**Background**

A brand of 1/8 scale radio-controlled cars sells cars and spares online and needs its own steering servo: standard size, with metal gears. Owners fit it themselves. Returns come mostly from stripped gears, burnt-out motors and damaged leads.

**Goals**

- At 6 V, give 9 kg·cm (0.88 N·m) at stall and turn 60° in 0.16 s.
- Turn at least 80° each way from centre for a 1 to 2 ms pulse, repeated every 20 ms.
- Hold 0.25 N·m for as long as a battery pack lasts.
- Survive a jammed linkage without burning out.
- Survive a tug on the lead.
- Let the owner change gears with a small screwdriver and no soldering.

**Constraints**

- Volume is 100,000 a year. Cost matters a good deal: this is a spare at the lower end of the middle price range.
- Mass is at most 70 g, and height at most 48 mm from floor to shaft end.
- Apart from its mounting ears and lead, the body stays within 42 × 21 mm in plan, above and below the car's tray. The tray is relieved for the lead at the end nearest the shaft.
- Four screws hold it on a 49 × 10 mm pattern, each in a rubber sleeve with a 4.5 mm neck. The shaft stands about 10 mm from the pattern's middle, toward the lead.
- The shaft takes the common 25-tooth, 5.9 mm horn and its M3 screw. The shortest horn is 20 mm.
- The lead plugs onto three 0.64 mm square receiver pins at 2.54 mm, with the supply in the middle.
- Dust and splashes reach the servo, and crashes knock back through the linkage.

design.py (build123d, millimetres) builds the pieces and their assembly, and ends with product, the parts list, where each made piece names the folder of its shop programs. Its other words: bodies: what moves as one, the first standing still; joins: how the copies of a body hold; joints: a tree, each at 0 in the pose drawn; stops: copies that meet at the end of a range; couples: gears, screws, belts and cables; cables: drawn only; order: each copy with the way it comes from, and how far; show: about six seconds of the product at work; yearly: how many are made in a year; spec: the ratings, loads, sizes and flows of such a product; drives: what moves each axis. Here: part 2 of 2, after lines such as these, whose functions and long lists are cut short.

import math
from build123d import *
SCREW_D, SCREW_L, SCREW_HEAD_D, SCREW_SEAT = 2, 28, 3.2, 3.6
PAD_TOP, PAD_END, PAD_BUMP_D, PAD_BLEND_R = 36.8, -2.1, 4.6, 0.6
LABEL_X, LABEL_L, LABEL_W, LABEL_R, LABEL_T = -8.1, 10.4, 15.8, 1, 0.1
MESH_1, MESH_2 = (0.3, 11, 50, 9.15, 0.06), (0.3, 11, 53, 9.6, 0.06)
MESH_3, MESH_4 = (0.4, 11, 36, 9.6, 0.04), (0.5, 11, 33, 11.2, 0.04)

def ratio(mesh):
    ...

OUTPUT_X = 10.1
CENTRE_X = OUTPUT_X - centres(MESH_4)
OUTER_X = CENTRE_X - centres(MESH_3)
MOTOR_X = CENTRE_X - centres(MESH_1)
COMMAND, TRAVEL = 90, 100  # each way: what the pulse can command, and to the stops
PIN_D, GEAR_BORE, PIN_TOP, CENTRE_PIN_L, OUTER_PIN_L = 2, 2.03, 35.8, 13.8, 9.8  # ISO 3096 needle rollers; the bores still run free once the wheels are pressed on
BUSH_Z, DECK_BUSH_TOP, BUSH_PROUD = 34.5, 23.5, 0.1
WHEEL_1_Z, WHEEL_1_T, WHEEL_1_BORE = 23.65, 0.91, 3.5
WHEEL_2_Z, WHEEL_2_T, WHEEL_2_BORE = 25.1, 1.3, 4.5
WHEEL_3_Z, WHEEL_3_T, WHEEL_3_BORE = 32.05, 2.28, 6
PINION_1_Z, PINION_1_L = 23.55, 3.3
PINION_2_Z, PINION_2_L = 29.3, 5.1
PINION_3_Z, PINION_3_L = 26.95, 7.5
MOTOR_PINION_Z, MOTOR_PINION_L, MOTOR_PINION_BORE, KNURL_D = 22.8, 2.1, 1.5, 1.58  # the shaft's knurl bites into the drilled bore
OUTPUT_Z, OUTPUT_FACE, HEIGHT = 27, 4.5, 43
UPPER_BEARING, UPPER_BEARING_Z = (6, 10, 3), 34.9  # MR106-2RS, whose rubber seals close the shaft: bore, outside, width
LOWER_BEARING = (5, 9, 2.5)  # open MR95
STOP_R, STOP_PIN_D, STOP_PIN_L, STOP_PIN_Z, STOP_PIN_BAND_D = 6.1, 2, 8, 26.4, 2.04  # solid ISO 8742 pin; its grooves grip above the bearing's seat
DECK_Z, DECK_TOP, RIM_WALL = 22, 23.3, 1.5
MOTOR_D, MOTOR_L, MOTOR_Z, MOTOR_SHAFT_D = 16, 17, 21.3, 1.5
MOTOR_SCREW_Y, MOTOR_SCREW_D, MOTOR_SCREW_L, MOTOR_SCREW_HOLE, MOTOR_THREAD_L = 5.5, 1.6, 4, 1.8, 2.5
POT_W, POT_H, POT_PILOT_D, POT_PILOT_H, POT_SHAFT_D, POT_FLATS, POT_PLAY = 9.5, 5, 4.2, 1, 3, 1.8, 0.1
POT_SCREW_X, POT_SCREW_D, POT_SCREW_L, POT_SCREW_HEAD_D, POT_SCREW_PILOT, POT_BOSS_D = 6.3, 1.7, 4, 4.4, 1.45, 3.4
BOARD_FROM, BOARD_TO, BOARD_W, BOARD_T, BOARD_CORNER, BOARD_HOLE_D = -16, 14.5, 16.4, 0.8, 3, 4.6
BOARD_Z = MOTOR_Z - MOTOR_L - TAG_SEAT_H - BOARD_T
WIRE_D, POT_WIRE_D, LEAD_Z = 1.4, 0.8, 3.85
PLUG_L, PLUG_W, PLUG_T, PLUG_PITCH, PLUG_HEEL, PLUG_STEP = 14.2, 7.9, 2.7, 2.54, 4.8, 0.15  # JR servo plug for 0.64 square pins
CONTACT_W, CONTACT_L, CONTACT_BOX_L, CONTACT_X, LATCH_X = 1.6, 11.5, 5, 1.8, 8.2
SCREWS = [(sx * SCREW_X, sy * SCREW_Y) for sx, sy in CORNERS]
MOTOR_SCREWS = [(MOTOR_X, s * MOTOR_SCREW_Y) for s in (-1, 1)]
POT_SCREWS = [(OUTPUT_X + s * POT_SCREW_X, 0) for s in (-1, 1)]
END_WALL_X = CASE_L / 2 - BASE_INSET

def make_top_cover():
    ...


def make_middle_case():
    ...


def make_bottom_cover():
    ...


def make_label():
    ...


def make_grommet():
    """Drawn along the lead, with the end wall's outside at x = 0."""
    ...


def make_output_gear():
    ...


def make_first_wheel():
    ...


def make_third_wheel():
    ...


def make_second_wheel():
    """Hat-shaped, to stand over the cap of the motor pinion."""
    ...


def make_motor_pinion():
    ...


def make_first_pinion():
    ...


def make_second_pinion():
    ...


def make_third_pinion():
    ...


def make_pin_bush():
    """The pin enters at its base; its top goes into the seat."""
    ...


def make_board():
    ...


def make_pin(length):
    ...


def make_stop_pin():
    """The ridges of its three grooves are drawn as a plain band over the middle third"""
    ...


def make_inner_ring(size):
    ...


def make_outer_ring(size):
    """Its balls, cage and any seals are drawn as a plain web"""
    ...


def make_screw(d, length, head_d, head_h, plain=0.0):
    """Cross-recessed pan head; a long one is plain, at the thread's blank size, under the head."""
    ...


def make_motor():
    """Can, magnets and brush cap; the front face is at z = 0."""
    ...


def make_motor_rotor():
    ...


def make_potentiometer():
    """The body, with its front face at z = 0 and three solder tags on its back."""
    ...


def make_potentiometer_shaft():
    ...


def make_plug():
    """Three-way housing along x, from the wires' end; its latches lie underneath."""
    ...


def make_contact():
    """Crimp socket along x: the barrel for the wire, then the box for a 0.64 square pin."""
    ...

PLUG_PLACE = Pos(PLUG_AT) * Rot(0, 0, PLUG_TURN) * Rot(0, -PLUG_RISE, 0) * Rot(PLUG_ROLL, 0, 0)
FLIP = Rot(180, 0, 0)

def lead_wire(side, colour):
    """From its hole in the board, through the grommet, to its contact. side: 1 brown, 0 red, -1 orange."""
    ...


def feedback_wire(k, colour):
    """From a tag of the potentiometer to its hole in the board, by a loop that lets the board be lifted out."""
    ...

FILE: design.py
if __name__ == "__main__":
    bush, contact = make_pin_bush(), make_contact()
    case_screw = make_screw(SCREW_D, SCREW_L, SCREW_HEAD_D, 1.3, plain=SCREW_L - 8)
    motor_screw = make_screw(MOTOR_SCREW_D, MOTOR_SCREW_L, 3.2, 1.3)
    pot_screw = make_screw(POT_SCREW_D, POT_SCREW_L, POT_SCREW_HEAD_D, 1.1)
    assembly = Compound(children=[
        Location() * make_middle_case(),  # Middle case-1
        Location() * make_top_cover(),  # Top cover-1
        Location() * make_bottom_cover(),  # Bottom cover-1
        Pos(LABEL_X, 0, PAD_TOP) * make_label(),  # Label-1
        Pos(END_WALL_X, 0, LEAD_Z) * make_grommet(),  # Grommet-1
        *[Pos(x, y, SCREW_SEAT) * FLIP * case_screw for x, y in SCREWS],  # Case screw
        Pos(OUTPUT_X, 0, OUTPUT_Z) * make_output_gear(),  # Output gear-1
        Pos(OUTPUT_X + STOP_R, 0, STOP_PIN_Z) * make_stop_pin(),  # Stop pin-1
        Pos(OUTPUT_X, 0, UPPER_BEARING_Z) * make_inner_ring(UPPER_BEARING),  # Upper bearing inner ring-1
        Pos(OUTPUT_X, 0, UPPER_BEARING_Z) * make_outer_ring(UPPER_BEARING),  # Upper bearing outer ring-1
        Pos(OUTPUT_X, 0, OUTPUT_Z) * make_inner_ring(LOWER_BEARING),  # Lower bearing inner ring-1
        Pos(OUTPUT_X, 0, OUTPUT_Z) * make_outer_ring(LOWER_BEARING),  # Lower bearing outer ring-1
        Pos(CENTRE_X, 0, WHEEL_3_Z + WHEEL_3_T) * Rot(0, 0, 180 / MESH_3[2]) * FLIP * make_third_wheel(),  # Third wheel-1
        Pos(CENTRE_X, 0, PINION_3_Z) * make_third_pinion(),  # Third pinion-1
        Pos(OUTER_X, 0, WHEEL_2_Z) * make_second_wheel(),  # Second wheel-1
        Pos(OUTER_X, 0, PINION_2_Z) * make_second_pinion(),  # Second pinion-1
        Pos(CENTRE_X, 0, WHEEL_1_Z) * make_first_wheel(),  # First wheel-1
        Pos(CENTRE_X, 0, PINION_1_Z) * make_first_pinion(),  # First pinion-1
        Pos(CENTRE_X, 0, PIN_TOP - CENTRE_PIN_L) * make_pin(CENTRE_PIN_L),  # Centre pin-1
        Pos(OUTER_X, 0, PIN_TOP - OUTER_PIN_L) * make_pin(OUTER_PIN_L),  # Outer pin-1
        *[place * bush for place in (Pos(CENTRE_X, 0, BUSH_Z), Pos(OUTER_X, 0, BUSH_Z), Pos(CENTRE_X, 0, DECK_BUSH_TOP) * FLIP)],  # Pin bush
        Pos(MOTOR_X, 0, MOTOR_Z) * make_motor(),  # Motor-1
        Pos(MOTOR_X, 0, MOTOR_Z) * make_motor_rotor(),  # Motor rotor-1
        Pos(MOTOR_X, 0, MOTOR_PINION_Z) * Rot(0, 0, 180 / MESH_1[1]) * make_motor_pinion(),  # Motor pinion-1
        *[Pos(x, y, DECK_TOP) * motor_screw for x, y in MOTOR_SCREWS],  # Motor screw
        Pos(OUTPUT_X, 0, DECK_Z) * make_potentiometer(),  # Potentiometer-1
        Pos(OUTPUT_X, 0, DECK_Z) * make_potentiometer_shaft(),  # Potentiometer shaft-1
        *[Pos(x, y, DECK_Z - POT_H) * FLIP * pot_screw for x, y in POT_SCREWS],  # Potentiometer screw
        Pos(0, 0, BOARD_Z + BOARD_T) * FLIP * make_board(),  # Board-1
        PLUG_PLACE * make_plug(),  # Plug-1
        *[PLUG_PLACE * Pos(CONTACT_X, k * PLUG_PITCH, 0) * contact for k in (-1, 0, 1)],  # Contact
    ])

BLACK, SHELL = "#1d1d1f plastic", "PA6-GF30"
UPPER_BEARING_NAME, LOWER_BEARING_NAME = "rubber-sealed ball bearing MR106-2RS 6x10x3", "open ball bearing MR95 5x9x2.5"
MOTOR_NAME = "brushed DC motor 16 x 18, 6 V 1.6 A stall, 14000 rpm, 5.8 mN m, 1.5 shaft knurled to 1.58"
POT_NAME = "servo potentiometer 5k linear, 220 degrees, flatted shaft"
UP, DOWN = [0, 0, 1], [0, 0, -1]


def screw_thread(d, pitch, start, end):
    return [{"male": True, "d": d, "pitch": pitch, "from": [0, 0, -start], "to": [0, 0, -end]}]


def axle(name, x, **more):
    return {"name": name, "type": "hinge", "on": "case", "moves": name, "at": [x, 0, OUTPUT_Z], "axis": UP, **more}


def put(way, travel, *copies):
    return {"put": list(copies), "from": way, "travel": travel}


product = {
    "name": "Standard metal-gear servo, 9 kg cm",
    "yearly": 100000,
    "pieces": {
        "Top cover": {"folder": "top_cover", "material": SHELL, "finish": BLACK},
        "Middle case": {"folder": "middle_case", "material": SHELL, "finish": BLACK},
        "Bottom cover": {"folder": "bottom_cover", "material": SHELL, "finish": BLACK},
        "Label": {"folder": "label", "material": "PET", "finish": "white plastic"},
        "Grommet": {"folder": "grommet", "material": "TPE", "finish": "black rubber"},
        "Output gear": {"folder": "output_gear", "material": "brass C360", "finish": "brass"},
        "Third wheel": {"folder": "third_wheel", "material": "brass C260", "finish": "brass"},
        "Second wheel": {"folder": "second_wheel", "material": "brass C360", "finish": "brass"},
        "First wheel": {"folder": "first_wheel", "material": "brass C260", "finish": "brass"},
        "Third pinion": {"folder": "third_pinion", "material": "alloy steel 42CrMo4", "finish": "blackened steel"},
        "Second pinion": {"folder": "second_pinion", "material": "alloy steel 42CrMo4", "finish": "blackened steel"},
        "First pinion": {"folder": "first_pinion", "material": "alloy steel 42CrMo4", "finish": "blackened steel"},
        "Motor pinion": {"folder": "motor_pinion", "material": "brass C360", "finish": "brass"},
        "Pin bush": {"folder": "pin_bush", "material": "brass C360", "finish": "brass"},
        "Board": {"folder": "board", "material": "FR4", "finish": "green plastic"},
        "Centre pin": {"bought": "hardened needle roller 2x13.8", "material": "bearing steel 100Cr6", "finish": "steel"},
        "Outer pin": {"bought": "hardened needle roller 2x9.8", "material": "bearing steel 100Cr6", "finish": "steel"},
        "Stop pin": {"bought": "hardened grooved pin ISO 8742 2x8", "material": "steel", "finish": "steel"},
        "Upper bearing inner ring": {"bought": UPPER_BEARING_NAME, "material": "bearing steel 100Cr6", "finish": "steel", "grams": 0.25},
        "Upper bearing outer ring": {"bought": UPPER_BEARING_NAME, "material": "bearing steel 100Cr6", "finish": "steel", "grams": 0.55},
        "Lower bearing inner ring": {"bought": LOWER_BEARING_NAME, "material": "bearing steel 100Cr6", "finish": "steel", "grams": 0.15},
        "Lower bearing outer ring": {"bought": LOWER_BEARING_NAME, "material": "bearing steel 100Cr6", "finish": "steel", "grams": 0.4},
        "Motor": {"bought": MOTOR_NAME, "material": "steel", "finish": "zinc steel", "grams": 13,
                  "threads": [{"male": False, "d": MOTOR_SCREW_D, "pitch": 0.35, "from": [0, s * MOTOR_SCREW_Y, 0], "to": [0, s * MOTOR_SCREW_Y, -MOTOR_THREAD_L]} for s in (-1, 1)]},
        "Motor rotor": {"bought": MOTOR_NAME, "material": "steel", "finish": "steel", "grams": 5},
        "Potentiometer": {"bought": POT_NAME, "material": "PBT-GF30", "finish": "#1f6b4a plastic", "grams": 1.2},
        "Potentiometer shaft": {"bought": POT_NAME, "material": "acetal (POM)", "finish": "black plastic", "grams": 0.2},
        "Case screw": {"bought": "thread-forming pan screw 2x28, cross recess PH0, head 3.2", "material": "steel", "finish": "zinc steel",
                       "threads": screw_thread(SCREW_D, -0.6, SCREW_L - 8, SCREW_L)},
        "Motor screw": {"bought": "ISO7045 M1.6x4"},
        "Potentiometer screw": {"bought": "thread-forming washer-head screw 1.7x4, cross recess PH0, head 4.4", "material": "steel", "finish": "zinc steel",
                                "threads": screw_thread(POT_SCREW_D, -0.5, 0, POT_SCREW_L)},
        "Plug": {"bought": "JR servo connector housing, 3-way 2.54 mm, 3 A", "material": "PA6", "finish": BLACK, "grams": 0.25},
        "Contact": {"bought": "crimp socket contact 2.54 mm, 26 AWG, 3 A", "material": "phosphor bronze", "finish": "gold", "grams": 0.08},
    },
    "bodies": {
        "case": ["Middle case-1"],
        "output": ["Output gear-1", "Stop pin-1", "Upper bearing inner ring-1", "Lower bearing outer ring-1", "Potentiometer shaft-1"],
        "third gear": ["Third wheel-1", "Third pinion-1"],
        "second gear": ["Second wheel-1", "Second pinion-1"],
        "first gear": ["First wheel-1", "First pinion-1"],
        "rotor": ["Motor rotor-1", "Motor pinion-1"],
    },
    "joins": [  # the centre pin and the bearings' inner rings are slip fits, shut in at both ends; the potentiometer's flats slide into their slot
        ["Label-1", "Top cover-1", "glue"],
        ["Pin bush-1", "Top cover-1", "press"], ["Pin bush-2", "Top cover-1", "press"], ["Pin bush-3", "Middle case-1", "press"],
        ["Upper bearing outer ring-1", "Top cover-1", "press"], ["Lower bearing outer ring-1", "Output gear-1", "press"],
        ["Outer pin-1", "Middle case-1", "press"], ["Stop pin-1", "Output gear-1", "press"],
        ["Third pinion-1", "Third wheel-1", "press"], ["Second pinion-1", "Second wheel-1", "press"], ["First pinion-1", "First wheel-1", "press"],
        ["Motor pinion-1", "Motor rotor-1", "press"],
        ["Board-1", "Motor-1", "solder"],
        *[[f"Contact-{k}", "Plug-1", "snap"] for k in (1, 2, 3)],
    ],
    "joints": [axle("output", OUTPUT_X, range=[-TRAVEL, TRAVEL]), axle("third gear", CENTRE_X), axle("second gear", OUTER_X),
               axle("first gear", CENTRE_X), axle("rotor", MOTOR_X)],
    "stops": [{"joint": "output", "at": s * TRAVEL, "between": ["Stop pin-1", "Top cover-1"]} for s in (-1, 1)],
    "couples": [
        {"follows": "third gear", "drive": "output", "ratio": -ratio(MESH_4), "between": ["Third pinion-1", "Output gear-1"]},
        {"follows": "second gear", "drive": "third gear", "ratio": -ratio(MESH_3), "between": ["Second pinion-1", "Third wheel-1"]},
        {"follows": "first gear", "drive": "second gear", "ratio": -ratio(MESH_2), "between": ["First pinion-1", "Second wheel-1"]},
        {"follows": "rotor", "drive": "first gear", "ratio": -ratio(MESH_1), "between": ["Motor pinion-1", "First wheel-1"]},
    ],
    # Behind the lead and the bridge the motor stalls at 1.53 A and 5.5 mN m: x 215 x 0.75 gives 0.88 N m, a third of it for good.
    # The greased train slows it to 13450 rpm, which gives 375 degrees a second.
    "drives": [{"joint": "output", "by": ["Motor-1", "Motor rotor-1"], "rated": 0.29, "peak": 0.88, "speed": 375, "brake": False}],
    # 6 V rail: from the receiver by the red and brown wires (26 AWG, 3 A contacts) to J1 of the board; 1.5 A at stall.
    # 4 V rail: from the regulator U2, 10 mA, for the controller U1, the low-side gates and the potentiometer.
    # Motor: the H-bridge of the MOSFETs Q1 to Q4 (10 A); its two tags are soldered into the board at M1.
    # Potentiometer: three wires to RV1, the wiper to U1's converter. Command: 1 to 2 ms at 50 Hz by the orange wire to U1.
    # There is no brake and no stop button: the drive ends with the supply.
    # U1 limits the command to 90 degrees each way, which leaves 10 to the stops. It turns the bridge off once the wiper has stood
    # for 2 s under full drive (18 J, 8 K in the rotor), and tries again after 10 s. Its program is loaded at TP1 and is not listed
    "cables": [lead_wire(1, "#6b4038 plastic"), lead_wire(0, "#d22f2c plastic"), lead_wire(-1, "#ee8a1c plastic"),
               feedback_wire(-1, "red plastic"), feedback_wire(0, "white plastic"), feedback_wire(1, "black plastic")],
    "order": [
        {"put": ["Middle case-1"]},
        put(UP, 8, "Pin bush-3"),
        put(UP, 8, "Outer pin-1"),
        {"group": "motor", "steps": [{"put": ["Motor-1", "Motor rotor-1"]}, put(UP, 6, "Motor pinion-1")]},
        put(DOWN, 25, "@motor"),
        put(UP, 12, "Motor screw-1", "Motor screw-2"),  # set with thread locker, which is not listed
        put(DOWN, 32, "Potentiometer-1", "Potentiometer shaft-1"),
        put(DOWN, 20, "Potentiometer screw-1", "Potentiometer screw-2"),
        put(DOWN, 8, "Board-1"),  # with the lead and the potentiometer's wires soldered on
        put(UP, 14, "Centre pin-1"),  # pins, teeth and bearings are greased as they go in; the grease is not listed
        {"group": "first gear", "steps": [{"put": ["First wheel-1"]}, put(UP, 5, "First pinion-1")]},
        put(UP, 14, "@first gear"),
        {"group": "second gear", "steps": [{"put": ["Second wheel-1"]}, put(UP, 5, "Second pinion-1")]},
        put(UP, 14, "@second gear"),
        {"group": "output", "steps": [{"put": ["Output gear-1"]}, put(UP, 18, "Stop pin-1"), put(DOWN, 5, "Lower bearing inner ring-1", "Lower bearing outer ring-1")]},
        put(UP, 12, "@output"),
        {"group": "third gear", "steps": [{"put": ["Third wheel-1"]}, put(DOWN, 5, "Third pinion-1")]},
        put(UP, 18, "@third gear"),
        {"group": "top", "steps": [{"put": ["Top cover-1"]}, put(DOWN, 12, "Pin bush-1", "Pin bush-2"),
                                   put(DOWN, 14, "Upper bearing inner ring-1", "Upper bearing outer ring-1")]},
        put(UP, 20, "@top"),
        # The grommet is threaded on the lead before soldering, and the notch closes round it
        {"group": "bottom", "steps": [{"put": ["Bottom cover-1"]}, put(UP, 6, "Grommet-1")]},
        put(DOWN, 8, "@bottom"),
        put(DOWN, 34, *[f"Case screw-{k}" for k in (1, 2, 3, 4)]),
        put(UP, 8, "Label-1"),
        # The contacts are crimped on the lead, which comes ready with its plug and is all that holds it
        {"group": "plug", "steps": [{"put": ["Plug-1"]}, put(list(-Plane(PLUG_PLACE).x_dir), 15, "Contact-1", "Contact-2", "Contact-3")]},
        put(UP, 10, "@plug"),
    ],
    "show": [{"move": {"output": COMMAND}, "seconds": 1.2}, {"move": {"output": -COMMAND}, "seconds": 2}, {"move": {"output": 45}, "seconds": 1.2},
             {"move": {"output": -45}, "seconds": 1}, {"move": {"output": 0}, "seconds": 0.6}],
    "spec": {"size": [None, None, HEIGHT], "grams": 60, "volts": 6, "mates": [["Output gear-1", "M3"]], "loads": [{"joint": "output", "newton_metres": 0.88}]},
}
